We need a 24-port shielded Cat6 patch panel for office and small data-centre racks. Installers end the building cables in it for good, and patch cords run from its front to the switch. Our customers buy the rest of the rack from us and get the panel elsewhere. Plan on 20,000 a year.

It has to fit one unit of a 19-inch rack: face 482.6 mm wide and never over 44.45 high, M6 screws at 465.1 x 31.75 centres, and no more than 450 wide behind the ears. Keep it within 140 mm front to back and under 2 kg. The ports are RJ45 to IEC 60603-7, for screened plugs of 11.68 x 6.6 mm, good for 750 matings and 1.5 A a contact. Cables are 6 to 8 mm across, 5.5 to 8.3 over the folded-back screen, with solid wires of 23 to 26 AWG (copper 0.4 to 0.57 mm, about 1 mm over the insulation). Installers use the 110 punch-down tool they already carry, which hits with up to 120 N. A latched plug must hold a 75 N pull, and the back must carry 50 N of hanging cable. It must pass Cat6 at 250 MHz. Every cable screen and every port's screen needs a path of under 0.1 ohm to an M5 ring lug on the rack's earth lead. The wiring should open by hand, without tools. It lives indoors in dry air, and the face needs some clear room for labels.

We're an ordinary network-hardware maker: press shop, brakes, lasers, welding, machining, moulding, die casting, painting and board assembly, with outside platers, heat treaters, extruders, spring makers and fastener suppliers.

**Design reasoning**

**What has to fit, and what pulls on it**

Twenty-four jacks, 192 wire joints and 24 cable screens must share one rack unit. Three forces matter: 75 N forward on any plug, 120 N down on any wire joint, and 50 N of cable at the rear. With the cables tied about 119 mm behind the face, the last gives 50 x 119 = 6 N·m at the plate.

**Getting 24 jacks across the face**

Two rows of twelve would put the upper board over the lower row's wire joints, so I take a single line. A separate hole for each 16 mm jack, with 1 mm of play and a 3 mm web, needs a pitch of 20 mm, or 480 mm in all. Behind the ears there is 450.

The jacks therefore stand at 16.25 mm pitch, 0.25 apart, in three groups of eight. Each group shares a window of 131 x 17.2, with webs of 6.5 between windows. That leaves a strip 14.9 high above the windows for labels.

Each group has its own circuit board, 136 wide. One board for all 24 would be over 400 mm long, and a fault in it would scrap all the ports instead of eight.

**Room for wires and tool**

Each port has two four-way punch-down blocks, 5.6 wide. In one row, sixteen blocks over eight ports would stand 2.5 mm apart, too tight for a cable. I stagger the ports in two rows instead. A port's own blocks then stand 7.6 apart, and a front-row cable passes between the rear blocks through a gap of 13.7.

The board's front edge lies on the tray's lip, and five M3 screws hold it further back. Four stand behind the front-row ports; the fifth supports the last port, whose outer block would otherwise overhang the nearest screw by 23 mm. For 120 N midway between lip and screws, a strip 32.5 wide, less two 1.5 mm holes, over a 39 mm span sees 120 x 39/4 / 12.6 = 93 MPa and bends about 0.7 mm. Solder tails hang 1.4 below the board, with 5.1 of air beneath them.

**A stepped tray behind a folded plate**

The front plate is 1.5 mm galvanised steel with flanges 12 deep. They raise its stiffness against a pulled plug from about 7 to 930 mm⁴, so 75 N at mid-width bows it 0.8 mm even without the tray's help.

The tray is the same sheet. A flat one, 2.4 above the panel's bottom, would leave the clamp screws' ends 1.6 below the panel, and each cable would have to climb 8 mm onto its board. The rear half therefore steps up to a shelf at 11.5, half a millimetre below the boards' top.

If only the lip, 8 mm high, held the tray, 6 N·m would pull on the joint with about 740 N. Side cheeks with weld tabs 32 high cut this to under 190 N and bring it in beside the ears.

Rivets would put heads on the label face, so the tray is laser welded from inside. Half-sheared pips keep a gap of 0.15 for the zinc vapour. Four feet set the tray's height, and two tongues in the upper flange set it sideways.

**Jack and contacts**

A glass-filled PBT housing guides the plug. Two pegs, heat-staked under the board, hold it: 75 N over two 2.4 mm pegs is 8 MPa in direct shear, and leverage raises the stress to an estimated 30.

Eight phosphor bronze springs, 0.4 thick, stand in a polycarbonate carrier that slides in from behind. They are 1.1 wide at the bend and 0.48 at the plug. At the RJ45 pitch of 1.02, posts this wide would touch in one line, so odd and even posts stand 1.8 apart front to back. The stagger also works against crosstalk.

A folded bronze shield, 0.2 thick, closes the housing. It wipes the plug's screen and springs against the window's bare edge.

**Wire joints**

A bronze blade stands square across each wire slot. Its 0.33 mm slot is narrower than the thinnest copper, 0.40, so every wire in the range is gripped.

**Earthing 24 cables of different size**

One rigid bar across all the cables would stop on the thickest screen and miss the thinnest, 2.8 mm smaller. Instead, a hardened steel saddle is screwed down between each pair of cables, and each of its two leaves presses one screen onto the bare shelf. The screw's force never reaches a cable, and pairing needs 12 screws instead of 24. T-shaped fingers at the rear take the cable ties.

**A cover that opens by hand**

The 0.8 mm steel cover slides forward and down until two toes lie under the weld tabs and its lip meets the plate. Two thumb screws hold the rear on posts. Slots of 4 x 3.4 allow 0.5 each way for the scatter of the bends.

**Making it at 20,000 a year**

- **Plate, tray and cover:** die-blanked, then folded on a brake; each has one thickness, with reliefs at the ends of folds. They are powder coated outside; contact faces stay bare zinc, and the windows' cut edges bare steel.
- **Housing, carrier and block:** 480,000 to 960,000 of each justify multi-cavity moulds. The housing's walls are near 1.2; housing and block have draft.
- **Contacts, blades, shields and clamps:** progressive dies, so each is one blank of one thickness. Contacts get gold over nickel, blades tin, and shields and clamps nickel. Clamps are hardened after forming.
- **Thumb screws:** cold headed, with rolled threads.
- **Boards:** four-layer FR4, with small plate capacitors in the copper against crosstalk.
- **Bought:** clinch standoffs, posts, nuts and earth stud; screws, washers and the earth nut; four M6 thumb screws for the rack, loose in the box and not yet in the model.

**Order of assembly**

1. Press the contacts into the carrier, slide it into the housing, fit the shield and lock its rear flap.
2. Press four blades into each block.
3. Put eight jacks and sixteen blocks on each board, stake, solder and test.
4. Clinch the hardware into the tray, weld the tray to the plate, mask and coat.
5. Lower each board, slide it forward into its window and screw it down.
6. Fit clamps, earth washers and nut, then the cover and thumb screws.

**Check against the brief**

- **Rack fit:** met. The face is 482.6 x 43.6, the holes are at 465.1 x 31.75, and the body is 442 wide.
- **Depth, 140:** met at 126.5, including 1 mm of jack ahead of the face.
- **Mass, 2 kg:** met at about 1.6. The three sheets make 169 cm³ x 7.85 = 1.33 kg.
- **24 ports, label room, M5 lug:** met, with 3 x 8 jacks, a strip 14.9 high, 12.2 of it flat, and an M5 stud.
- **Plugs of 11.68 x 6.6:** met. The housing's opening narrows with draft from 12.0 x 6.9 to 11.85 x 6.75 at the stop.
- **Opening by hand:** met only once the rack's thumb screws are added, and provided that the cables and the earth lead have slack. In a full rack the panel must first be unscrewed and drawn forward, which takes a screwdriver with ordinary rack screws. Four M6 thumb screws must therefore come with the panel. The next unit's nearest screws stand 44.45 - 31.75 = 12.7 away, so heads 12 across clear their like by 0.7. The panel comes forward by its whole depth, 126.5, so the installer must leave about 150 of slack in the cables and in the earth lead, whose nut needs a spanner.
- **Cables:** met. The cover's notches are 8.5 wide for 8 mm cable, and the clamps' free height is 4.8 under a 5.5 screen. An 8 mm cable must shift 0.13 sideways to enter its clamp.
- **Wires:** to be tested. The slot grips the whole range, but 0.57 copper presses on the tines with an estimated 20 N, and 20 x 4 / 0.11 = 730 MPa may leave a slight set. If a thinner wire put in later is then loose, the blade's slot must be cut deeper than 7.
- **Cable load, 50 N:** to be tested. The tray's floor sees 21 MPa where the cheeks end. The tightest place is the neck of each ear, 37 high between the relief notches: 3 N·m of twist gives about 108 MPa in shear. The panel's own weight adds about a tenth, so the sheet must yield above 119 x 1.73 = 206 MPa. DX51D guarantees no yield stress; the plate must be ordered in S250GD instead.
- **Plug pull, 75 N, and tool blow, 120 N:** to be tested. The stresses above are moderate, but the board may see more under the rear blocks, which stand between screws 32.5 apart, and the solder joints must survive its bending. That stress must be worked out too; if it is too high, every rear-row port needs a standoff like the last one's.
- **1.5 A:** to be tested. About 6 milliohms in a short contact, from board to plug, makes 1.5² x 0.006 = 14 mW.
- **750 matings and 0.1 ohm:** to be tested.
- **Cat6:** missed on the estimate, still to be tested, and the main risk. Near-end crosstalk is estimated at 55.6 dB at 100 MHz, where 54 is asked, but 45.5 at 250 MHz, where 46 is asked. Plugs at their limits may give 52 and 44. Before release the capacitors must be recalculated until plugs at their limits also reach 54 and 46; this may cost some return loss. The first boards must be measured and the capacitors corrected. So far the model's boards have only their holes, without tracks or capacitors.

I accept one weak spot: the cover has no gasket, and its rear corners are open by about 11 x 18, which dry indoor air allows. Two others stay open. A telephone plug will leave a slight set in contacts 1 and 8. The contact springs work close to their elastic limit with the highest plugs. The force left after either must be worked out before release; below 1 N, the springs need a stronger alloy, such as beryllium copper.

design.py (build123d, millimetres) builds the pieces and their assembly, and ends with product, the parts list, where each made piece names the folder of its shop programs. Its other words: bodies: what moves as one, the first standing still; joins: how the copies of a body hold; joints: a tree, each at 0 in the pose drawn; after: joints that move first; holds_by: the pair that keeps a setting, or hand, or load; order: each copy with the way it comes from, and how far; show: about six seconds of the product at work; stands: false if it is held, hung or bolted down; mounted: what a wall, door or bench holds; comes_out: pulls right out; carries: the load of its use; yearly: how many are made in a year; spec: the ratings, loads, sizes and flows of such a product; tools: tool points with their payload.

FILE: design.py
"""Shielded 24-port Cat6 patch panel, 19 inch, 1U."""
from math import cos, radians, sin, tan

from build123d import *


# Front plate: rack 19 1U, IEC 60297
PANEL_W, PANEL_H, PANEL_CORNER = 482.6, 43.6, 3
RACK_X, RACK_Z, RACK_SLOT = 465.1, 31.75, (12, 7)
PLATE_T, PLATE_R = 1.5, 1.2
FLANGE = 12
NOTCH_W, NOTCH_DEPTH = 2.5, 3.3
BODY_HALF = 221

# Ports: three rows of eight
PORTS, PORT_PITCH, ROW_PITCH = 8, 16.25, 137.5
ROW_X = [-ROW_PITCH, 0, ROW_PITCH]
PORT_X = [(i - (PORTS - 1) / 2) * PORT_PITCH for i in range(PORTS)]
CABLE_X = [row + x for row in ROW_X for x in PORT_X]
WINDOW, WINDOW_R = (131, 17.2), 0.5

# Tray
TRAY_T, TRAY_R = 1.5, 1.2
FLOOR_Z, SHELF_Z, DEPTH, SHELF_CORNER = 2.4, 11.5, 125.5, 4
STEP_Y, STEP_ANGLE = 53, 60
CHEEK_TOP, CHEEK_FLAT, CHEEK_END, CHEEK_LOW = 41.6, 16, 50, 11
TRAY_HALF = BODY_HALF - TRAY_T - TRAY_R
WELD_GAP, PIP_D, FOOT_D = 0.15, 2, 3  # half-shears: pips let the zinc's vapour out of the weld, feet set the height
TONGUE_L = 5  # the cheeks' tongues set the tray sideways in the plate's upper flange
WELD_Y = PLATE_T + WELD_GAP
FLOOR_Y = WELD_Y + TRAY_T + TRAY_R
INNER_HALF = 205.5  # the lips and the cover's rear wall end here
TAB_Z, TAB_END = (7, 39), INNER_HALF + 1  # weld tabs
LIP_PIPS, TAB_PIPS = [(x, 8) for x in range(-200, 201, 50)], [(212, 12), (212, 34)]  # x and z
FEET = [(x, 10) for x in range(-195, 196, 130)]
FINGER_L, FINGER_STEM, FINGER_HEAD, FINGER_R = 9, 8, (13, 4), 1
CLINCH_HOLE, CLINCH_SHANK, CLINCH_NUT = 4.2, 0.9, (6.3, 1.5)  # M3 clinch standoffs and nuts
STUD_D, STUD_L, STUD_EDGE = 5, 20, 7.2
STUD_AT = (TRAY_HALF - STUD_EDGE, DEPTH - STUD_EDGE)
WASHER, LOCK_WASHER = (10, 5.3, 1), (9.2, 5.1, 1.2)  # ISO 7089 and DIN 127, M5: outside, bore, height

# Circuit boards
STANDOFF_H, STANDOFF_Y = 8, (42, 46)
BOARD_W, BOARD_Y, BOARD_T = 136, (1.8, 53), 1.6
BOARD_Z = FLOOR_Z + STANDOFF_H
BOARD_TOP = BOARD_Z + BOARD_T
BOARD_SCREWS = [(x, STANDOFF_Y[0]) for x in PORT_X[::2]] + [(PORT_X[-1], STANDOFF_Y[1])]
STANDOFFS = [(row + x, y) for row in ROW_X for x, y in BOARD_SCREWS]
SCREW_D, SCREW_L, SCREW_PITCH, SCREW_HOLE = 3, 6, 0.5, 3.4
PEG_HOLE, SHIELD_HOLE, CONTACT_HOLE, BLADE_HOLE = 2.6, 1.5, 0.9, 1.5

# Jack: RJ45, IEC 60603-7, latch up; y from the shield's face, z from the board
JACK_W, JACK_H, JACK_Y = 16, 16.2, -1
JACK_L = 18
MOUTH_W, MOUTH_H, MOUTH_Z = 11.9, 6.8, 4.3
LATCH_W, LATCH_Z, KEY_W, KEY_Z = 6.3, 12.8, 4.06, 15.1
CATCH_Y, STOP_Y, PIN_PITCH = 2.4, 8.7, 1.02
PIN_X = [(4.5 - pin) * PIN_PITCH for pin in range(1, 9)]
DRAFT, WALL, PLAY, SLIP = 0.5, 1.2, 0.05, 0.15
CHANNEL_W, CHANNEL_Z, COMB_L, COMB_Z, COMB_SLOT, COMB_LEAD = 8.6, 0.8, 1.5, 4.5, 0.62, 0.1
NOSE_W, NOSE_Z, POCKET = 6.6, 7.7, (2, 2.2)
PEG_D, PEG_X, PEG_Y, PEG_HEAD = 2.4, 6, 6.5, (3.6, 1)  # heat-staked under the board
CARRIER_W, CARRIER_H, RAIL_W, RAIL_Z, CARRIER_Y = 9.4, 2.5, 11.4, 1.25, 8.5  # it reaches ahead of the comb, so the contacts' preload seats it flat

# Shield
SHIELD_T, SHIELD_R, SHIELD_GAP = 0.2, 0.4, 0.15
SHIELD_BEND = SHIELD_T + SHIELD_R
WIPER_W, WIPER_L, WIPER_X, WIPER_ANGLE, WIPER_RELIEF = 2.2, 3.4, 6.35, 80, 0.3
WIPER_TIP, WIPER_FLARE = 1.2, 15
SPRING_W, SPRING_Y, SPRING_L, SPRING_RISE = 3, 8, 5.8, 8  # earth spring, drawn 0.3 into the window's bare edge
SPRING_TIP, SPRING_DIP, SPRING_RELIEF = 1, 45, 0.3  # its lead-in
FLAP_Z, LOCK_L, LOCK_Z = 1.5, 2.5, (2, 6)  # rear flap and the tabs that lock it
EARTH_PIN_W, EARTH_PINS = 1.2, [(-1, 11), (1, 14)]  # side and y
TAIL_L = 3

# Spring contacts, spring temper: 1 to 2.3 N on a plug crimped to 6.02 +-0.13
CONTACT_W, CONTACT_T, CONTACT_R, SHANK_W, SHANK_LEAD = 0.48, 0.4, 1.5, 1.1, 1
KNEE_Y, RAMP_L, RAMP_ANGLE, PRELOAD, ROOT_L = 7.2, 5.2, 20, 0.1, 2
SHORT, LONG = (14.2, 4.6, 5.4), (16, 6.3, 5.7)  # tail's y, post's z and knee's z; staggered against crosstalk
CONTACTS = list(zip(PIN_X, [SHORT, LONG] * 4))

# Punch-down blocks and blades, 110 type, for solid wire of 23 to 26 AWG
BLOCK_W, BLOCK_L, BLOCK_H, BLOCK_R, BLOCK_X, BLOCK_Y = 5.6, 16.6, 13.5, 0.5, 6.6, (26.7, 43.7)
BLADE_PITCH, CHAMBER, WIRE_SLOT, WIRE_Z, LEAD_IN, SEAT_LEAD = 3.81, (1, 3.15), 1, 7.7, 0.8, 0.25
BLADE_Y = [(i - 1.5) * BLADE_PITCH for i in range(4)]
BLADE_W, BLADE_H, BLADE_T, BLADE_TAIL = 2.9, 10, 0.4, 1.2
BARB_W, BARB_Z, GRIP = 1.4, -0.5, 0.1
BLADE_SLOT, SLOT_L, SLOT_R, SLOT_MOUTH, PINCH = 0.33, 7, 0.15, (2, 1.2), 0.12
BLOCKS = [(x + side * BLOCK_X, BLOCK_Y[i % 2]) for i, x in enumerate(PORT_X) for side in (1, -1)]

# Cable clamps: a saddle screwed home on the shelf, whose two leaves each press a screen of 5.5 to 8.3 across with 3 to 15 N
CLAMP_T, CLAMP_R, CLAMP_Y = 0.5, 0.75, 87
SADDLE_X, SADDLE_Y, SADDLE_H, SADDLE_LIP = (4, 13), (-4, 7), 8.6, 5.5
LEAF_W, LEAF_L, LEAF_Z, LEAF_R, LEAF_ANGLE, LEAF_TIP = 6.5, 20, 4.2, 2.5, 40, 3.5
CLAMPS = [(x + PORT_PITCH / 2, CLAMP_Y) for x in CABLE_X[::2]]

# Cover
COVER_T, COVER_R, COVER_HALF, COVER_END, COVER_GAP = 0.8, 0.8, 217.5, 98, 0.8
POST_H = 20  # clinch standoff under each thumb screw
COVER_TOP = SHELF_Z - TRAY_T + POST_H + COVER_T
COVER_Y, LIP_H, FOOT_Y, CABLE_NOTCH, COVER_RELIEF = 5, 5, (40, 57), 8.5, 1.2
TOE_Y, COVER_SLOPE = 1.9, 0.5  # it slides down this slope until its lip meets the plate and its toes lie under the weld tabs
DIMPLE_D, DIMPLE_H, DIMPLE_AT = 3, 1.9, (20, 14)  # they centre it between the cheeks
TOE = [(y, TAB_Z[0] - SLIP + COVER_SLOPE * (y - WELD_Y - TRAY_T)) for y in (COVER_Y, TOE_Y)]
POST_X, POST_Y = 212.3, 94.3
POST_SLOT = 4  # the cover's slots take up the scatter of the bends between its lip and the posts
POSTS = [(-POST_X, POST_Y), (POST_X, POST_Y)]
KNOB_D, KNOB_H, KNOB_R, NECK_D, NECK_H = 9, 6, 2, 6, 1.4
KNOB_THREAD, KNOB_SLOT, FLUTES, FLUTE_DEPTH = 6, (1, 1.2), 30, 0.3


def ahead(point, length, angle):
    """The point that lies so far from another, at this angle."""
    return point[0] + length * cos(radians(angle)), point[1] + length * sin(radians(angle))


# Mid-lines of the bent sections; symmetric ones from the middle outward
PLATE_LINE = [(FLANGE, PLATE_T / 2), (PLATE_T / 2, PLATE_T / 2),
              (PLATE_T / 2, PANEL_H - PLATE_T / 2), (FLANGE, PANEL_H - PLATE_T / 2)]
FLOOR_MID, SHELF_MID, CHEEK_MID = FLOOR_Z + TRAY_T / 2, SHELF_Z - TRAY_T / 2, BODY_HALF - TRAY_T / 2
TRAY_LINE = [(WELD_Y + TRAY_T / 2, BOARD_Z), (WELD_Y + TRAY_T / 2, FLOOR_MID), (STEP_Y, FLOOR_MID),
             (STEP_Y + (SHELF_MID - FLOOR_MID) / tan(radians(STEP_ANGLE)), SHELF_MID), (DEPTH, SHELF_MID)]
CHEEK_LINE = [(INNER_HALF, FLOOR_MID), (CHEEK_MID, FLOOR_MID), (CHEEK_MID, CHEEK_TOP)]
TAB_LINE = [(CHEEK_MID, CHEEK_FLAT), (CHEEK_MID, WELD_Y + TRAY_T / 2), (TAB_END, WELD_Y + TRAY_T / 2)]
COVER_MID, LIP_MID = COVER_TOP - COVER_T / 2, PLATE_T + COVER_T / 2
COVER_LINE = [(LIP_MID, COVER_TOP + LIP_H), (LIP_MID, COVER_MID),
              (COVER_END - COVER_T / 2, COVER_MID), (COVER_END - COVER_T / 2, SHELF_Z)]
SKIRT_LINE = [(0, COVER_MID), (COVER_HALF - COVER_T / 2, COVER_MID), (COVER_HALF - COVER_T / 2, FLOOR_Z + TRAY_T)]
HOOD_MID, SIDE_MID, SIDE_END = JACK_H - SHIELD_T / 2, (JACK_W - SHIELD_T) / 2, JACK_L - SHIELD_R
HOOD_LINE = [(SHIELD_T / 2, 0), (SHIELD_T / 2, HOOD_MID), (JACK_L - SHIELD_T / 2, HOOD_MID), (JACK_L - SHIELD_T / 2, FLAP_Z)]
SIDE_LINE = [(0, SHIELD_T / 2), (SIDE_MID, SHIELD_T / 2), (SIDE_MID, SIDE_END)]
LOCK_LINE = [(SIDE_MID, SIDE_END - 1), (SIDE_MID, JACK_L + SHIELD_T / 2), (SIDE_MID - LOCK_L, JACK_L + SHIELD_T / 2)]
WIPER_CROWN = ahead((WIPER_X, SHIELD_T / 2), WIPER_L, 180 - WIPER_ANGLE)
WIPER_LINE = [(WIPER_X + 1, SHIELD_T / 2), (WIPER_X, SHIELD_T / 2), WIPER_CROWN, ahead(WIPER_CROWN, WIPER_TIP, 90 - WIPER_FLARE)]
SPRING_CROWN = ahead((SPRING_Y, HOOD_MID), -SPRING_L, -SPRING_RISE)
SPRING_LINE = [ahead(SPRING_CROWN, -SPRING_TIP, SPRING_DIP), SPRING_CROWN, (SPRING_Y, HOOD_MID), (SPRING_Y + 1, HOOD_MID)]
ROOF_MID, LEAF_X, LEAF_CROWN = SADDLE_H + CLAMP_T / 2, sum(SADDLE_X) / 2, (SADDLE_Y[0] - LEAF_L, LEAF_Z)
SADDLE_LINE = [(0, CLAMP_T / 2), (SADDLE_X[0], CLAMP_T / 2), (SADDLE_X[0], ROOF_MID), (SADDLE_X[1], ROOF_MID), (SADDLE_X[1], ROOF_MID - SADDLE_LIP)]
LEAF_LINE = [ahead(LEAF_CROWN, -LEAF_TIP, -LEAF_ANGLE), LEAF_CROWN,
             (LEAF_CROWN[0] + (ROOF_MID - LEAF_Z) / tan(radians(LEAF_ANGLE)), ROOF_MID), (0, ROOF_MID)]
BOTTOM = (Align.CENTER, Align.MIN)
UPRIGHT = (Align.CENTER, Align.CENTER, Align.MIN)
HANGING = (Align.CENTER, Align.CENTER, Align.MAX)


def contact_line(tail_y, post_z, knee_z):
    return [(tail_y, -TAIL_L), (tail_y, post_z), (KNEE_Y, knee_z), ahead((KNEE_Y, knee_z), -RAMP_L, RAMP_ANGLE)]


def bent(line, t, r):
    """Section of sheet t thick along a mid-line, bent to the inner radius r."""
    with BuildSketch() as section:
        with BuildLine():
            if len(line) > 2:
                FilletPolyline(*line, radius=r + t / 2)
            else:
                Line(*line)
        trace(line_width=t)
    return section.sketch


def emboss(places, tool, t):
    """Pushes the tool's shape out of a sheet t thick, at each place on its face."""
    add([at * tool for at in places])
    add([at * Pos(Z=-t) * tool for at in places], mode=Mode.SUBTRACT)


def mirrored(half):
    """A whole outline from its right half."""
    return half + [(-x, *rest) for x, *rest in reversed(half) if x]


def across(y):
    """The plane at y, with the product's x and z as its axes; its normal points to the front."""
    return Plane.XZ.offset(-y)


def mouth(grow=0):
    """Right half of the RJ45 opening with its stepped keyway."""
    steps = [(MOUTH_W, MOUTH_Z + MOUTH_H), (LATCH_W, LATCH_Z), (KEY_W, KEY_Z)]
    lows = [MOUTH_Z - grow] + [z + grow for _, z in steps]
    return [(w / 2 + grow, z) for (w, top), low in zip(steps, lows) for z in (low, top + grow)]


def make_front_plate():
    with BuildPart() as plate:
        with BuildSketch(Plane.YZ):
            add(bent(PLATE_LINE, PLATE_T, PLATE_R))
        extrude(amount=BODY_HALF, both=True)
        with BuildSketch(Plane.XZ):  # rack ears, with bend reliefs
            RectangleRounded(PANEL_W, PANEL_H, PANEL_CORNER, align=BOTTOM)
            Rectangle(2 * BODY_HALF, PANEL_H, align=BOTTOM, mode=Mode.SUBTRACT)
            with Locations((0, PANEL_H / 2)):
                with GridLocations(2 * BODY_HALF + NOTCH_W, PANEL_H, 2, 2):
                    SlotOverall(2 * NOTCH_DEPTH, NOTCH_W, rotation=90, mode=Mode.SUBTRACT)
                with GridLocations(RACK_X, RACK_Z, 2, 2):
                    SlotOverall(*RACK_SLOT, mode=Mode.SUBTRACT)
        extrude(amount=-PLATE_T)
        with BuildSketch(Plane.XZ):
            with Locations([(x, BOARD_TOP + JACK_H / 2) for x in ROW_X]):
                RectangleRounded(*WINDOW, WINDOW_R)
        extrude(amount=-PLATE_T, mode=Mode.SUBTRACT)
        with Locations([(side * BODY_HALF, FLANGE, PANEL_H) for side in (-1, 1)]):  # notches for the tray's tongues
            Box(2 * (TRAY_T + WELD_GAP), 2 * (TONGUE_L + WELD_GAP), PLATE_T, align=HANGING, mode=Mode.SUBTRACT)
    return plate.part


def finger_edge():
    """The shelf's rear edge from right to left: a T-shaped tie finger under each cable."""
    root, neck = DEPTH - FINGER_L, DEPTH - FINGER_HEAD[1]
    tee = mirrored([(FINGER_STEM / 2, root), (FINGER_STEM / 2, neck), (FINGER_HEAD[0] / 2, neck), (FINGER_HEAD[0] / 2, DEPTH)])
    ear = STUD_AT[0] - STUD_EDGE
    end = [(TRAY_HALF, DEPTH), (ear, DEPTH), (ear, root)]
    return end + [(x + u, v) for x in reversed(CABLE_X) for u, v in tee] + [(-u, v) for u, v in reversed(end)]


def make_tray():
    pip, foot = Solid.make_cylinder(PIP_D / 2, WELD_GAP), Solid.make_cylinder(FOOT_D / 2, FLOOR_Z - PLATE_T)
    with BuildPart() as tray:
        with BuildSketch(Plane.YZ):  # lip, floor, step and shelf
            add(bent(TRAY_LINE, TRAY_T, TRAY_R))
        extrude(amount=TRAY_HALF, both=True)
        with BuildSketch() as plan:
            front = [(-TRAY_HALF, FLOOR_Y), (-INNER_HALF, FLOOR_Y), (-INNER_HALF, 0)]
            Polygon(*mirrored(front), *finger_edge(), align=None)
            fillet(plan.vertices().filter_by(lambda v: v.Y > STEP_Y and abs(v.X) < INNER_HALF), FINGER_R)
            fillet(plan.vertices().filter_by(lambda v: v.Y > STEP_Y and abs(v.X) > STUD_AT[0]), SHELF_CORNER)
            with Locations(STANDOFFS + POSTS + CLAMPS):
                Circle(CLINCH_HOLE / 2, mode=Mode.SUBTRACT)
            with Locations(STUD_AT):
                Circle(STUD_D / 2, mode=Mode.SUBTRACT)
        extrude(amount=PANEL_H, mode=Mode.INTERSECT)
        with BuildPart(mode=Mode.PRIVATE) as cheek:
            with BuildSketch(across(FLOOR_Y)):
                add(bent(CHEEK_LINE, TRAY_T, TRAY_R))
            extrude(amount=FLOOR_Y - CHEEK_END)
            with BuildSketch(Plane.YZ):
                Polygon((CHEEK_FLAT, CHEEK_TOP), (CHEEK_END, CHEEK_LOW), (CHEEK_END, CHEEK_TOP), align=None)
            extrude(amount=BODY_HALF, mode=Mode.SUBTRACT)
            with BuildSketch(Plane.XY.offset(TAB_Z[0])):  # weld tab: the plate's face has no rivet heads
                add(bent(TAB_LINE, TRAY_T, TRAY_R))
            extrude(amount=TAB_Z[1] - TAB_Z[0])
            emboss([Pos(x, WELD_Y, z) * Rot(X=90) for x, z in TAB_PIPS], pip, TRAY_T)
            with Locations((CHEEK_MID, FLANGE - TONGUE_L / 2, CHEEK_TOP)):
                Box(TRAY_T, TONGUE_L, PANEL_H - CHEEK_TOP, align=UPRIGHT)
        add([cheek.part, cheek.part.mirror(Plane.YZ)])
        emboss([Pos(x, WELD_Y, z) * Rot(X=90) for x, z in LIP_PIPS], pip, TRAY_T)
        emboss([Pos(x, y, FLOOR_Z) * Rot(X=180) for x, y in FEET], foot, TRAY_T)
    return tray.part


def make_cover():
    foot_z, skirt_z, fold = FLOOR_Z + TRAY_T, SHELF_Z + COVER_GAP, COVER_T + COVER_R
    with BuildPart() as cover:
        with BuildSketch(across(COVER_Y)):  # top and sides
            add(bent(mirrored(SKIRT_LINE[:0:-1]), COVER_T, COVER_R))
        extrude(amount=COVER_Y - COVER_END)
        with BuildSketch(Plane.YZ):  # the sides stand on the floor and clear the shelf
            Polygon((FOOT_Y[0], foot_z), (COVER_END, foot_z), (COVER_END, skirt_z), (FOOT_Y[1], skirt_z), align=None)
        extrude(amount=COVER_HALF, both=True, mode=Mode.SUBTRACT)
        with BuildSketch(Plane.YZ.offset(COVER_HALF), Plane.YZ.offset(COVER_T - COVER_HALF)):
            Polygon(*TOE, (TOE_Y, foot_z), (COVER_Y, foot_z), align=None)
        extrude(amount=-COVER_T)
        emboss([Pos(side * COVER_HALF, *DIMPLE_AT) * Rot(Y=side * 90) for side in (-1, 1)],
               Solid.make_cone(DIMPLE_D / 2 + DIMPLE_H, DIMPLE_D / 2, DIMPLE_H), COVER_T)
        with Locations((0, COVER_END - fold - COVER_RELIEF, 0)):  # bend reliefs
            Box(2 * (INNER_HALF + COVER_RELIEF), DEPTH, PANEL_H, align=(Align.CENTER, Align.MIN, Align.MIN), mode=Mode.SUBTRACT)
        with BuildSketch(Plane.YZ):  # front lip, and rear wall, whose teeth stand on the shelf
            add(bent(COVER_LINE, COVER_T, COVER_R))
        extrude(amount=INNER_HALF, both=True)
        with BuildSketch(across(COVER_END)):  # a notch for each cable
            with Locations([(x, skirt_z) for x in CABLE_X]):
                SlotOverall(2 * CABLE_NOTCH, CABLE_NOTCH, rotation=90)
        extrude(amount=COVER_T, mode=Mode.SUBTRACT)
        with BuildSketch(Plane.XY.offset(COVER_TOP)):
            with Locations(POSTS):
                SlotOverall(POST_SLOT, SCREW_HOLE, rotation=90)
        extrude(amount=-COVER_T, mode=Mode.SUBTRACT)
    return cover.part


def make_cable_clamp():
    with BuildPart() as clamp:
        with BuildSketch(across(SADDLE_Y[0])):
            add(bent(mirrored(SADDLE_LINE[:0:-1]), CLAMP_T, CLAMP_R))
        extrude(amount=SADDLE_Y[0] - SADDLE_Y[1])
        with BuildSketch(Plane.YZ.offset(-LEAF_X), Plane.YZ.offset(LEAF_X)):
            add(bent(LEAF_LINE, CLAMP_T, LEAF_R))
        extrude(amount=LEAF_W / 2, both=True)
        Hole(SCREW_HOLE / 2)
    return clamp.part


def make_thumb_screw():
    with BuildPart() as screw:
        with Locations((0, 0, NECK_H)):
            Cylinder(KNOB_D / 2, KNOB_H, align=UPRIGHT)
        fillet(screw.edges().sort_by(Axis.Z)[-1], KNOB_R)
        with BuildSketch(Plane.XY.offset(NECK_H)):  # straight knurl
            with PolarLocations(KNOB_D / 2, FLUTES):
                RegularPolygon(FLUTE_DEPTH, 4)
        extrude(amount=KNOB_H, mode=Mode.SUBTRACT)
        Cylinder(NECK_D / 2, NECK_H, align=UPRIGHT)
        Cylinder(SCREW_D / 2, KNOB_THREAD, align=HANGING)
        with Locations((0, 0, NECK_H + KNOB_H)):
            Box(KNOB_D, *KNOB_SLOT, align=HANGING, mode=Mode.SUBTRACT)
    return screw.part

def plug_room():
    """What the plug and the shield's wipers and earth spring take up in the housing."""
    with BuildPart() as room:
        with BuildSketch(across(SHIELD_T)):
            Polygon(*mirrored(mouth(PLAY)[:4]), align=None)
        extrude(amount=SHIELD_T - STOP_Y, taper=DRAFT)
        with BuildSketch(across(SHIELD_T)):  # keyway, open at the top under the earth spring's tip
            with Locations((0, MOUTH_Z + MOUTH_H)):
                Rectangle(KEY_W, JACK_H - MOUTH_Z - MOUTH_H, align=BOTTOM)
        extrude(amount=SHIELD_T - CATCH_Y)
        with BuildSketch(across(SHIELD_T)):
            with Locations((0, MOUTH_Z + MOUTH_H / 2)):
                Rectangle(2 * (WIPER_X + WIPER_RELIEF), WIPER_W + 2 * WIPER_RELIEF)
        extrude(amount=-WIPER_L - WIPER_TIP - WIPER_RELIEF, taper=DRAFT)
    return room.part

def comb_slot(tail_y, post_z, knee_z):
    """Right half of a contact's slot; its beam is drawn PRELOAD into the roof."""
    beam = max(knee_z + (post_z - knee_z) * (y - KNEE_Y) / (tail_y - KNEE_Y) for y in (STOP_Y, STOP_Y + COMB_L))
    return [(COMB_SLOT / 2 + COMB_LEAD, COMB_Z - COMB_LEAD), (COMB_SLOT / 2, COMB_Z + COMB_LEAD), (COMB_SLOT / 2, beam + CONTACT_T / 2 - PRELOAD)]


def make_jack_housing(head=PEG_HEAD):
    half, top, rear = JACK_W / 2 - SHIELD_T - PLAY, JACK_H - SHIELD_T - PLAY, JACK_L - SHIELD_T
    front, comb_end, ledge = SHIELD_T + WALL, STOP_Y + COMB_L, CARRIER_H + WALL
    with BuildPart() as housing:
        with BuildSketch(across(SHIELD_T)):
            Rectangle(2 * half, 2 * top)
        extrude(amount=SHIELD_T - rear, taper=DRAFT)
        split(bisect_by=Plane.XY)
        face, *_, back = housing.faces().sort_by(Axis.Y)
        chamfer(face.edges().sort_by(Axis.Z)[1:] + back.edges().sort_by(Axis.Z)[-1:], SHIELD_R)  # room for the shield's bends
        add(plug_room(), mode=Mode.SUBTRACT)
        # All that follows is cored from the rear
        cores = [
            (comb_end, [(half - WALL, ledge), (half - WALL, top - WALL)]),  # hollow back
            (CATCH_Y, [(NOSE_W / 2, NOSE_Z), (NOSE_W / 2, top - WALL - 2 * PLAY)]),  # room for latch and nose
            (front, [(CHANNEL_W / 2, CHANNEL_Z), (CHANNEL_W / 2, COMB_Z)]),  # channel for the contacts
            (CARRIER_Y, [(CARRIER_W / 2 + SLIP, -WALL), (CARRIER_W / 2 + SLIP, RAIL_Z - SLIP),
                         (RAIL_W / 2 + SLIP, RAIL_Z - SLIP), (RAIL_W / 2 + SLIP, CARRIER_H + SLIP)])]  # T-slot for the carrier
        for end, outline in cores:
            with BuildSketch(across(rear)):
                Polygon(*mirrored(outline), align=None)
            extrude(amount=rear - end, taper=DRAFT, mode=Mode.SUBTRACT)
        with BuildSketch(across(comb_end)):  # pockets in the shoulders
            with Locations([(side * (half + LATCH_W / 2) / 2, (top + MOUTH_Z + MOUTH_H) / 2) for side in (-1, 1)]):
                Rectangle(*POCKET)
        extrude(amount=comb_end - front, taper=DRAFT, mode=Mode.SUBTRACT)
        with BuildSketch(across(comb_end)):  # comb, which keeps the contacts apart
            for x, kind in CONTACTS:
                with Locations((x, 0)):
                    Polygon(*mirrored(comb_slot(*kind)), align=None)
        extrude(amount=COMB_L, mode=Mode.SUBTRACT)
        for z, d, height in ((0, PEG_D, BOARD_T), (-BOARD_T, *head)):  # pegs and their heads
            with BuildSketch(Plane.XY.offset(z)):
                with Locations((-PEG_X, PEG_Y), (PEG_X, PEG_Y)):
                    Circle(d / 2)
            extrude(amount=-height, taper=DRAFT)
    return housing.part


def contact_shank():
    """Right half of the lead-in from the tail to the wide part that is pressed into the carrier, in x and z."""
    return [(CONTACT_W / 2, 0), (SHANK_W / 2, SHANK_LEAD)]


def contact_taper(tail_y):
    """Right half of the beam, in x and y: it keeps the shank's width round the bend, and narrows to the comb."""
    return [(SHANK_W / 2, tail_y - ROOT_L), (CONTACT_W / 2, STOP_Y + COMB_L)]


def make_contact(kind):
    with BuildPart() as contact:
        with BuildSketch(Plane.YZ):
            add(bent(contact_line(*kind), CONTACT_T, CONTACT_R))
        extrude(amount=SHANK_W / 2, both=True)
        with BuildSketch():
            Polygon(*mirrored([(SHANK_W / 2, JACK_L), *contact_taper(kind[0]), (CONTACT_W / 2, 0)]), align=None)
        extrude(amount=JACK_H, both=True, mode=Mode.INTERSECT)
        with BuildSketch(Plane.XZ):
            Polygon(*mirrored([(CONTACT_W / 2, -TAIL_L), *contact_shank(), (SHANK_W / 2, JACK_H)]), align=None)
        extrude(amount=-JACK_L, mode=Mode.INTERSECT)
    return contact.part


def make_short_contact():
    return make_contact(SHORT)


def make_long_contact():
    return make_contact(LONG)


def make_contact_carrier():
    """The contacts are stitched into its seats; its rails slide into the housing."""
    with BuildPart() as carrier:
        with BuildSketch(across(CARRIER_Y)):
            Polygon(*mirrored([(CARRIER_W / 2, 0), (CARRIER_W / 2, RAIL_Z), (RAIL_W / 2, RAIL_Z), (RAIL_W / 2, CARRIER_H)]), align=None)
        extrude(amount=CARRIER_Y - JACK_L + SHIELD_T)
        with Locations([(x, kind[0]) for x, kind in CONTACTS]):
            Box(SHANK_W - GRIP, CONTACT_T, CARRIER_H, align=UPRIGHT, mode=Mode.SUBTRACT)
    return carrier.part


def shield_opening():
    """Right half of the opening in the shield's face, with the reliefs beside the wiper."""
    low, high, *keyway = mouth(SHIELD_GAP)
    middle, reach = MOUTH_Z + MOUTH_H / 2, WIPER_W / 2 + WIPER_RELIEF
    root = WIPER_X + 2 * WIPER_RELIEF
    return [low, (low[0], middle - reach), (root, middle - reach), (root, middle + reach), (low[0], middle + reach), high, *keyway]


def spring_window():
    """Right half of the cut-out round the earth spring, in x and y."""
    return [(SPRING_W / 2 + SPRING_RELIEF, y) for y in (SPRING_Y - SPRING_L - SPRING_TIP - SPRING_RELIEF, SPRING_Y + SPRING_RELIEF)]


def make_jack_shield(hood=HOOD_LINE, lock=LOCK_LINE):
    with BuildPart() as shield:
        with BuildSketch(Plane.YZ):  # face, top and rear flap
            add(bent(hood, SHIELD_T, SHIELD_R))
        extrude(amount=JACK_W / 2 - SHIELD_BEND, both=True)
        with BuildSketch(Plane.XY.offset(JACK_H)):
            Polygon(*mirrored(spring_window()), align=None)
        extrude(amount=-SHIELD_T, mode=Mode.SUBTRACT)
        with BuildSketch(Plane.YZ):  # earth spring
            add(bent(SPRING_LINE, SHIELD_T, SHIELD_R))
        extrude(amount=SPRING_W / 2, both=True)
        with BuildSketch():  # sides
            add(bent(mirrored(SIDE_LINE[:0:-1]), SHIELD_T, SHIELD_R))
        extrude(amount=JACK_H - SHIELD_BEND)
        with BuildSketch(Plane.XY.offset(LOCK_Z[0])):  # tabs, folded behind the flap
            add(bent(lock, SHIELD_T, SHIELD_R))
            mirror(about=Plane.YZ)
        extrude(amount=LOCK_Z[1] - LOCK_Z[0])
        with BuildSketch(Plane.XZ):
            Polygon(*mirrored(shield_opening()), align=None)
        extrude(amount=-SHIELD_T, mode=Mode.SUBTRACT)
        with BuildSketch(Plane.XY.offset(MOUTH_Z + MOUTH_H / 2)):  # wipers, whose crowns rub on the plug's screen
            add(bent(WIPER_LINE, SHIELD_T, SHIELD_R))
            mirror(about=Plane.YZ)
        extrude(amount=WIPER_W / 2, both=True)
        with Locations([(side * SIDE_MID, y) for side, y in EARTH_PINS]):
            Box(SHIELD_T, EARTH_PIN_W, TAIL_L, align=HANGING)
    return shield.part


def make_punch_down_block():
    with BuildPart() as block:
        with BuildSketch():
            RectangleRounded(BLOCK_W, BLOCK_L, BLOCK_R)
        extrude(amount=BLOCK_H, taper=DRAFT)
        with BuildSketch(Plane.XY.offset(WALL)):  # a chamber for each blade
            with Locations([(0, y) for y in BLADE_Y]):
                Rectangle(*CHAMBER)
        extrude(amount=BLOCK_H, taper=-DRAFT, mode=Mode.SUBTRACT)
        with BuildSketch(Plane.YZ):  # wire slots, which narrow to pinch the insulation
            with Locations([(y, 0) for y in BLADE_Y]):
                Polygon(*mirrored([((WIRE_SLOT - PINCH) / 2, WIRE_Z), (WIRE_SLOT / 2, BLOCK_H - 2 * LEAD_IN),
                                   (WIRE_SLOT / 2 + LEAD_IN, BLOCK_H)]), align=None)
        extrude(amount=BLOCK_W, both=True, mode=Mode.SUBTRACT)
        with BuildSketch():  # seats, into whose ends the barbs bite
            with Locations([(0, y) for y in BLADE_Y]):
                Rectangle(BLADE_T + GRIP, BARB_W - GRIP)
        extrude(amount=WALL, mode=Mode.SUBTRACT)
        with BuildSketch(Plane.XY.offset(WALL - SEAT_LEAD)):  # their lead-ins
            with Locations([(0, y) for y in BLADE_Y]):
                Rectangle(BLADE_T + GRIP, BARB_W - GRIP)
        extrude(amount=SEAT_LEAD, taper=-40, mode=Mode.SUBTRACT)
    return block.part


def blade_outline():
    """Right half of the blade, from the tail's tip up to the tine's tip."""
    tip, tail = -WALL - TAIL_L, BLADE_TAIL / 2
    barb = [(tail, -WALL), (BARB_W / 2, BARB_Z), (tail, BARB_Z)]
    return [(tail / 2, tip), (tail, tip + tail), *barb, (tail, 0), (BLADE_W / 2, 0), (BLADE_W / 2, BLADE_H)]


def blade_slot():
    """Right half of the wire slot with its V mouth, from the top down."""
    return [(SLOT_MOUTH[0] / 2, BLADE_H), (BLADE_SLOT / 2, BLADE_H - SLOT_MOUTH[1]), (BLADE_SLOT / 2, BLADE_H - SLOT_L)]


def make_blade():
    with BuildPart() as blade:
        with BuildSketch(Plane.YZ) as fork:
            Polygon(*mirrored(blade_outline() + blade_slot()), align=None)
            fillet(fork.vertices().filter_by_position(Axis.Y, BLADE_H - SLOT_L - SLOT_R, BLADE_H - SLOT_L + SLOT_R), SLOT_R)
        extrude(amount=BLADE_T / 2, both=True)
    return blade.part


def jack_holes():
    """The holes of one jack in the board, about the jack's origin: pin name, x, y, diameter."""
    return ([(str(i + 1), x, kind[0], CONTACT_HOLE) for i, (x, kind) in enumerate(CONTACTS)]
            + [("SH", side * SIDE_MID, y, SHIELD_HOLE) for side, y in EARTH_PINS]
            + [("", side * PEG_X, PEG_Y, PEG_HOLE) for side in (-1, 1)])


def make_circuit_board():
    holes = ([(port + x, JACK_Y + y, d) for port in PORT_X for _, x, y, d in jack_holes()]
             + [(x, y + way, BLADE_HOLE) for x, y in BLOCKS for way in BLADE_Y] + [(*at, SCREW_HOLE) for at in BOARD_SCREWS])
    with BuildPart() as board:
        with BuildSketch():
            with Locations((0, BOARD_Y[0])):
                Rectangle(BOARD_W, BOARD_Y[1] - BOARD_Y[0], align=BOTTOM)
            for size in {d for *_, d in holes}:
                with Locations([(x, y) for x, y, d in holes if d == size]):
                    Circle(size / 2, mode=Mode.SUBTRACT)
        extrude(amount=BOARD_T)
    return board.part


def make_pan_screw():
    """ISO 7045 M3."""
    with BuildPart() as screw:
        Cylinder(2.8, 2.4, align=UPRIGHT)
        fillet(screw.edges().sort_by(Axis.Z)[-1], 1.3)
        with Locations((0, 0, 2.4)):
            Box(3, 0.7, 1.4, align=HANGING, mode=Mode.SUBTRACT)
            Box(0.7, 3, 1.4, align=HANGING, mode=Mode.SUBTRACT)
        Cylinder(SCREW_D / 2, SCREW_L, align=HANGING)
    return screw.part


def make_ring(outer, bore, height):
    """A washer, clinch standoff or, without a bore, clinch stud."""
    with BuildPart() as ring:
        Cylinder(outer / 2, height, align=UPRIGHT)
        if bore:
            Hole(bore / 2)
    return ring.part


def make_clamp_nut():
    """M3 clinch nut."""
    with BuildPart() as nut:
        Cylinder(CLINCH_NUT[0] / 2, CLINCH_NUT[1], align=UPRIGHT)
        Cylinder(CLINCH_HOLE / 2, CLINCH_SHANK, align=HANGING)
        Hole(SCREW_D / 2)
    return nut.part


def make_earth_nut():
    """ISO 4032 M5."""
    with BuildPart() as nut:
        Cylinder(4.62, 4.7, align=UPRIGHT)
        chamfer(nut.edges().filter_by(GeomType.CIRCLE), 0.6)
        with BuildSketch():
            RegularPolygon(4, 6, major_radius=False)
        extrude(amount=4.7, mode=Mode.INTERSECT)
        Hole(STUD_D / 2)
    return nut.part


if __name__ == "__main__":
    housing, shield, carrier = make_jack_housing(), make_jack_shield(), make_contact_carrier()
    short, long, block, blade = make_short_contact(), make_long_contact(), make_punch_down_block(), make_blade()
    board, clamp, post, knob = make_circuit_board(), make_cable_clamp(), make_ring(CLINCH_HOLE, SCREW_D, POST_H), make_thumb_screw()
    standoff, screw, nut = make_ring(CLINCH_HOLE, SCREW_D, STANDOFF_H), make_pan_screw(), make_clamp_nut()
    jacks = [Pos(x, JACK_Y, BOARD_TOP) for x in CABLE_X]
    blocks = [Pos(row + x, y, BOARD_TOP) for row in ROW_X for x, y in BLOCKS]
    assembly = Compound(children=[
        Location() * make_front_plate(),  # Front plate-1
        Location() * make_tray(),  # Tray-1
        Location() * make_cover(),  # Cover-1
        *[Pos(x, y, SHELF_Z - TRAY_T) * post for x, y in POSTS],  # Cover post
        *[Pos(x, y, COVER_TOP) * knob for x, y in POSTS],  # Thumb screw
        *[Pos(x, y, FLOOR_Z) * standoff for x, y in STANDOFFS],  # Standoff
        *[Pos(row, 0, BOARD_Z) * board for row in ROW_X],  # Circuit board
        *[Pos(row + x, y, BOARD_TOP) * screw for row in ROW_X for x, y in BOARD_SCREWS],  # Board screw
        *[at * housing for at in jacks],  # Jack housing
        *[at * shield for at in jacks],  # Jack shield
        *[at * carrier for at in jacks],  # Contact carrier
        *[at * Pos(x) * short for at in jacks for x in PIN_X[0::2]],  # Short contact
        *[at * Pos(x) * long for at in jacks for x in PIN_X[1::2]],  # Long contact
        *[at * block for at in blocks],  # Punch-down block
        *[at * Pos(0, y, WALL) * blade for at in blocks for y in BLADE_Y],  # Blade
        *[Pos(x, y, SHELF_Z - TRAY_T) * Rot(X=180) * nut for x, y in CLAMPS],  # Clamp nut
        *[Pos(x, y, SHELF_Z) * clamp for x, y in CLAMPS],  # Cable clamp
        *[Pos(x, y, SHELF_Z + CLAMP_T) * screw for x, y in CLAMPS],  # Clamp screw
        Pos(*STUD_AT, SHELF_Z - TRAY_T) * make_ring(STUD_D, 0, STUD_L),  # Earth stud-1
        Pos(*STUD_AT, SHELF_Z) * make_ring(*WASHER),  # Earth washer-1
        Pos(*STUD_AT, SHELF_Z + WASHER[2]) * make_ring(*LOCK_WASHER),  # Lock washer-1
        Pos(*STUD_AT, SHELF_Z + WASHER[2] + LOCK_WASHER[2]) * make_earth_nut(),  # Earth nut-1
    ])


def copies(piece, count, index=0):
    """Names of the index-th lot of count copies."""
    return [f"{piece}-{index * count + i + 1}" for i in range(count)]


def made(folder, material, finish, **more):
    return {"folder": folder, "material": material, "finish": finish, **more}


def contacts(jack):
    return copies("Short contact", 4, jack) + copies("Long contact", 4, jack)


def jack_group(j):
    return {"group": f"jack {j + 1}", "steps": [
        {"group": f"insert {j + 1}", "steps": [
            {"put": copies("Contact carrier", 1, j)}, {"put": contacts(j), "from": UP, "travel": 8}]},
        {"put": copies("Jack housing", 1, j)},
        {"put": [f"@insert {j + 1}"], "from": [0, 1, 0], "travel": JACK_L},
        {"put": copies("Jack shield", 1, j), "from": [0, -1, 0], "travel": JACK_L + 2}]}


def block_group(n):
    return {"group": f"block {n + 1}", "steps": [
        {"put": copies("Punch-down block", 1, n)}, {"put": copies("Blade", 4, n), "from": UP, "travel": 20}]}


def board_group(b):
    parts = [*map(jack_group, range(b * PORTS, (b + 1) * PORTS)), *map(block_group, range(b * len(BLOCKS), (b + 1) * len(BLOCKS)))]
    return {"group": f"board {b + 1}", "steps": [
        *parts, {"put": copies("Circuit board", 1, b)}, *[{"put": ["@" + part["group"]], "from": UP, "travel": 10} for part in parts]]}


UP, DOWN, JACKS, SCREWS = [0, 0, 1], [0, 0, -1], range(len(CABLE_X)), ("left screw", "right screw")
COVER_WAY, COVER_OFF, SCREW_OFF = [0, 1, COVER_SLOPE], 90, 100 * 360
CLINCHED = copies("Standoff", len(STANDOFFS)) + copies("Clamp nut", len(CLAMPS)) + copies("Cover post", 2) + ["Earth stud-1"]
product = {
    "name": "24-port Cat6 shielded patch panel, 19 inch, 1U",
    "yearly": 20000,
    "pieces": {
        "Front plate": made("front_plate", "galvanised steel DX51D", "black paint"),
        "Tray": made("tray", "galvanised steel DX51D", "black paint"),
        "Cover": made("cover", "galvanised steel DX51D", "black paint"),
        "Cable clamp": made("cable_clamp", "steel C45", "nickel"),
        "Thumb screw": made("thumb_screw", "cold-heading steel C10C", "blackened steel"),
        "Circuit board": made("circuit_board", "FR4", "green plastic"),
        "Jack housing": made("jack_housing", "PBT-GF30 V0", "black plastic", set=True),
        "Jack shield": made("jack_shield", "phosphor bronze", "nickel", flexible=True, set=True),
        "Contact carrier": made("contact_carrier", "PC V0", "clear"),
        "Short contact": made("short_contact", "phosphor bronze", "gold", flexible=True),
        "Long contact": made("long_contact", "phosphor bronze", "gold", flexible=True),
        "Punch-down block": made("punch_down_block", "PC V0", "white plastic"),
        "Blade": made("blade", "phosphor bronze", "tin"),
        "Standoff": {"bought": f"STANDOFF M3x{STANDOFF_H}"},
        "Board screw": {"bought": f"ISO7045 M3x{SCREW_L}"},
        "Clamp screw": {"bought": f"ISO7045 M3x{SCREW_L}"},
        "Clamp nut": {"bought": "CLINCH M3"},
        "Cover post": {"bought": f"STANDOFF M3x{POST_H}"},
        "Earth stud": {"bought": f"STUD M5x{STUD_L}"},
        "Earth washer": {"bought": "ISO7089 M5"},
        "Lock washer": {"bought": "spring lock washer DIN127 M5", "material": "spring steel", "finish": "zinc steel", "grams": 0.4},
        "Earth nut": {"bought": "ISO4032 M5"}},
    "bodies": {"frame": ["Front plate-1"], "cover": ["Cover-1"], "left screw": ["Thumb screw-1"], "right screw": ["Thumb screw-2"]},
    "joins": [
        ["Tray-1", "Front plate-1", "weld"],  # laser stitches from inside, through both tabs and the lip, between the pips
        *[[name, "Tray-1", "press"] for name in CLINCHED],  # clinched: the sheet flows into grooves and knurls that aren't drawn
        *[[name, f"Contact carrier-{j + 1}", "press"] for j in JACKS for name in contacts(j)],
        *[[f"Jack housing-{j + 1}", f"Circuit board-{j // PORTS + 1}", "stake"] for j in JACKS],
        *[[name, f"Circuit board-{j // PORTS + 1}", "solder"] for j in JACKS
          for name in contacts(j) + copies("Jack shield", 1, j) + copies("Blade", 8, j)],
        *[[name, f"Punch-down block-{b + 1}", "press"] for b in range(2 * len(JACKS)) for name in copies("Blade", 4, b)]],  # by their barbs
    "joints": [
        # Beyond its toes the cover has no guide: the hand lifts it up and back
        {"name": "cover", "type": "slide", "on": "frame", "moves": "cover", "at": [0, COVER_END, COVER_TOP], "axis": COVER_WAY,
         "range": [0, COVER_OFF], "comes_out": True, "holds_by": "hand", "after": dict.fromkeys(SCREWS, SCREW_OFF)},
        # The thread lets go after some ten turns; the rest of the range is the hand lifting the screw away
        *[{"name": name, "type": "screw", "on": "frame", "moves": name, "at": [x, y, COVER_TOP], "axis": UP, "pitch": SCREW_PITCH,
           "range": [0, SCREW_OFF], "comes_out": True} for name, (x, y) in zip(SCREWS, POSTS)]],
    "order": [
        {"put": ["Tray-1"]},
        {"put": CLINCHED, "from": DOWN, "travel": 25},
        {"put": ["Front plate-1"], "from": [0, -1, 0], "travel": 20},
        *[step for b in range(3) for step in (
            board_group(b), {"put": [f"@board {b + 1}"], "path": [[0, 0, 0.2], [0, 2.8, 0], [0, 0, 6], [0, 14, 0], [0, 0, 40]]})],
        {"put": copies("Board screw", len(STANDOFFS)), "from": UP, "travel": 25},
        {"put": copies("Cable clamp", 12), "from": UP, "travel": 20},
        {"put": copies("Clamp screw", 12), "from": UP, "travel": 20},
        *[{"put": [name], "from": UP, "travel": 25} for name in ("Earth washer-1", "Lock washer-1", "Earth nut-1")],
        {"put": ["Cover-1"], "from": COVER_WAY, "travel": COVER_OFF + 20},
        {"put": copies("Thumb screw", 2), "from": UP, "travel": 15}],
    "show": [{"move": dict.fromkeys(SCREWS, SCREW_OFF), "seconds": 1.2}, {"move": {"cover": COVER_OFF}, "seconds": 2},
             {"move": {"cover": 0}, "seconds": 1.6}, {"move": dict.fromkeys(SCREWS, 0), "seconds": 1.2}],
    "stands": False, "mounted": ["Front plate-1"],
    "carries": [{"on": ["Tray-1"], "newtons": 50}],  # 24 tied cables

    "spec": {"size": [PANEL_W, DEPTH - JACK_Y, PANEL_H], "grams": 1600, "watts": 0,
             "mates": [["Front plate-1", "rack 19 1U"], ["Jack housing-1", "RJ45 jack"], ["Earth stud-1", "M5"]],
             "swap": {"pull": [0, -1, 0], "grip": "Front plate-1", "tools": True},
             "loads": [{"on": "Jack housing-12", "newtons": 75, "way": [0, -1, 0]},  # pull on a latched plug
                       {"on": "Punch-down block-25", "newtons": 120, "way": DOWN}],  # the punch-down tool
             "amps": {"Short contact-1": 1.5, "Blade-1": 1.5}},
}
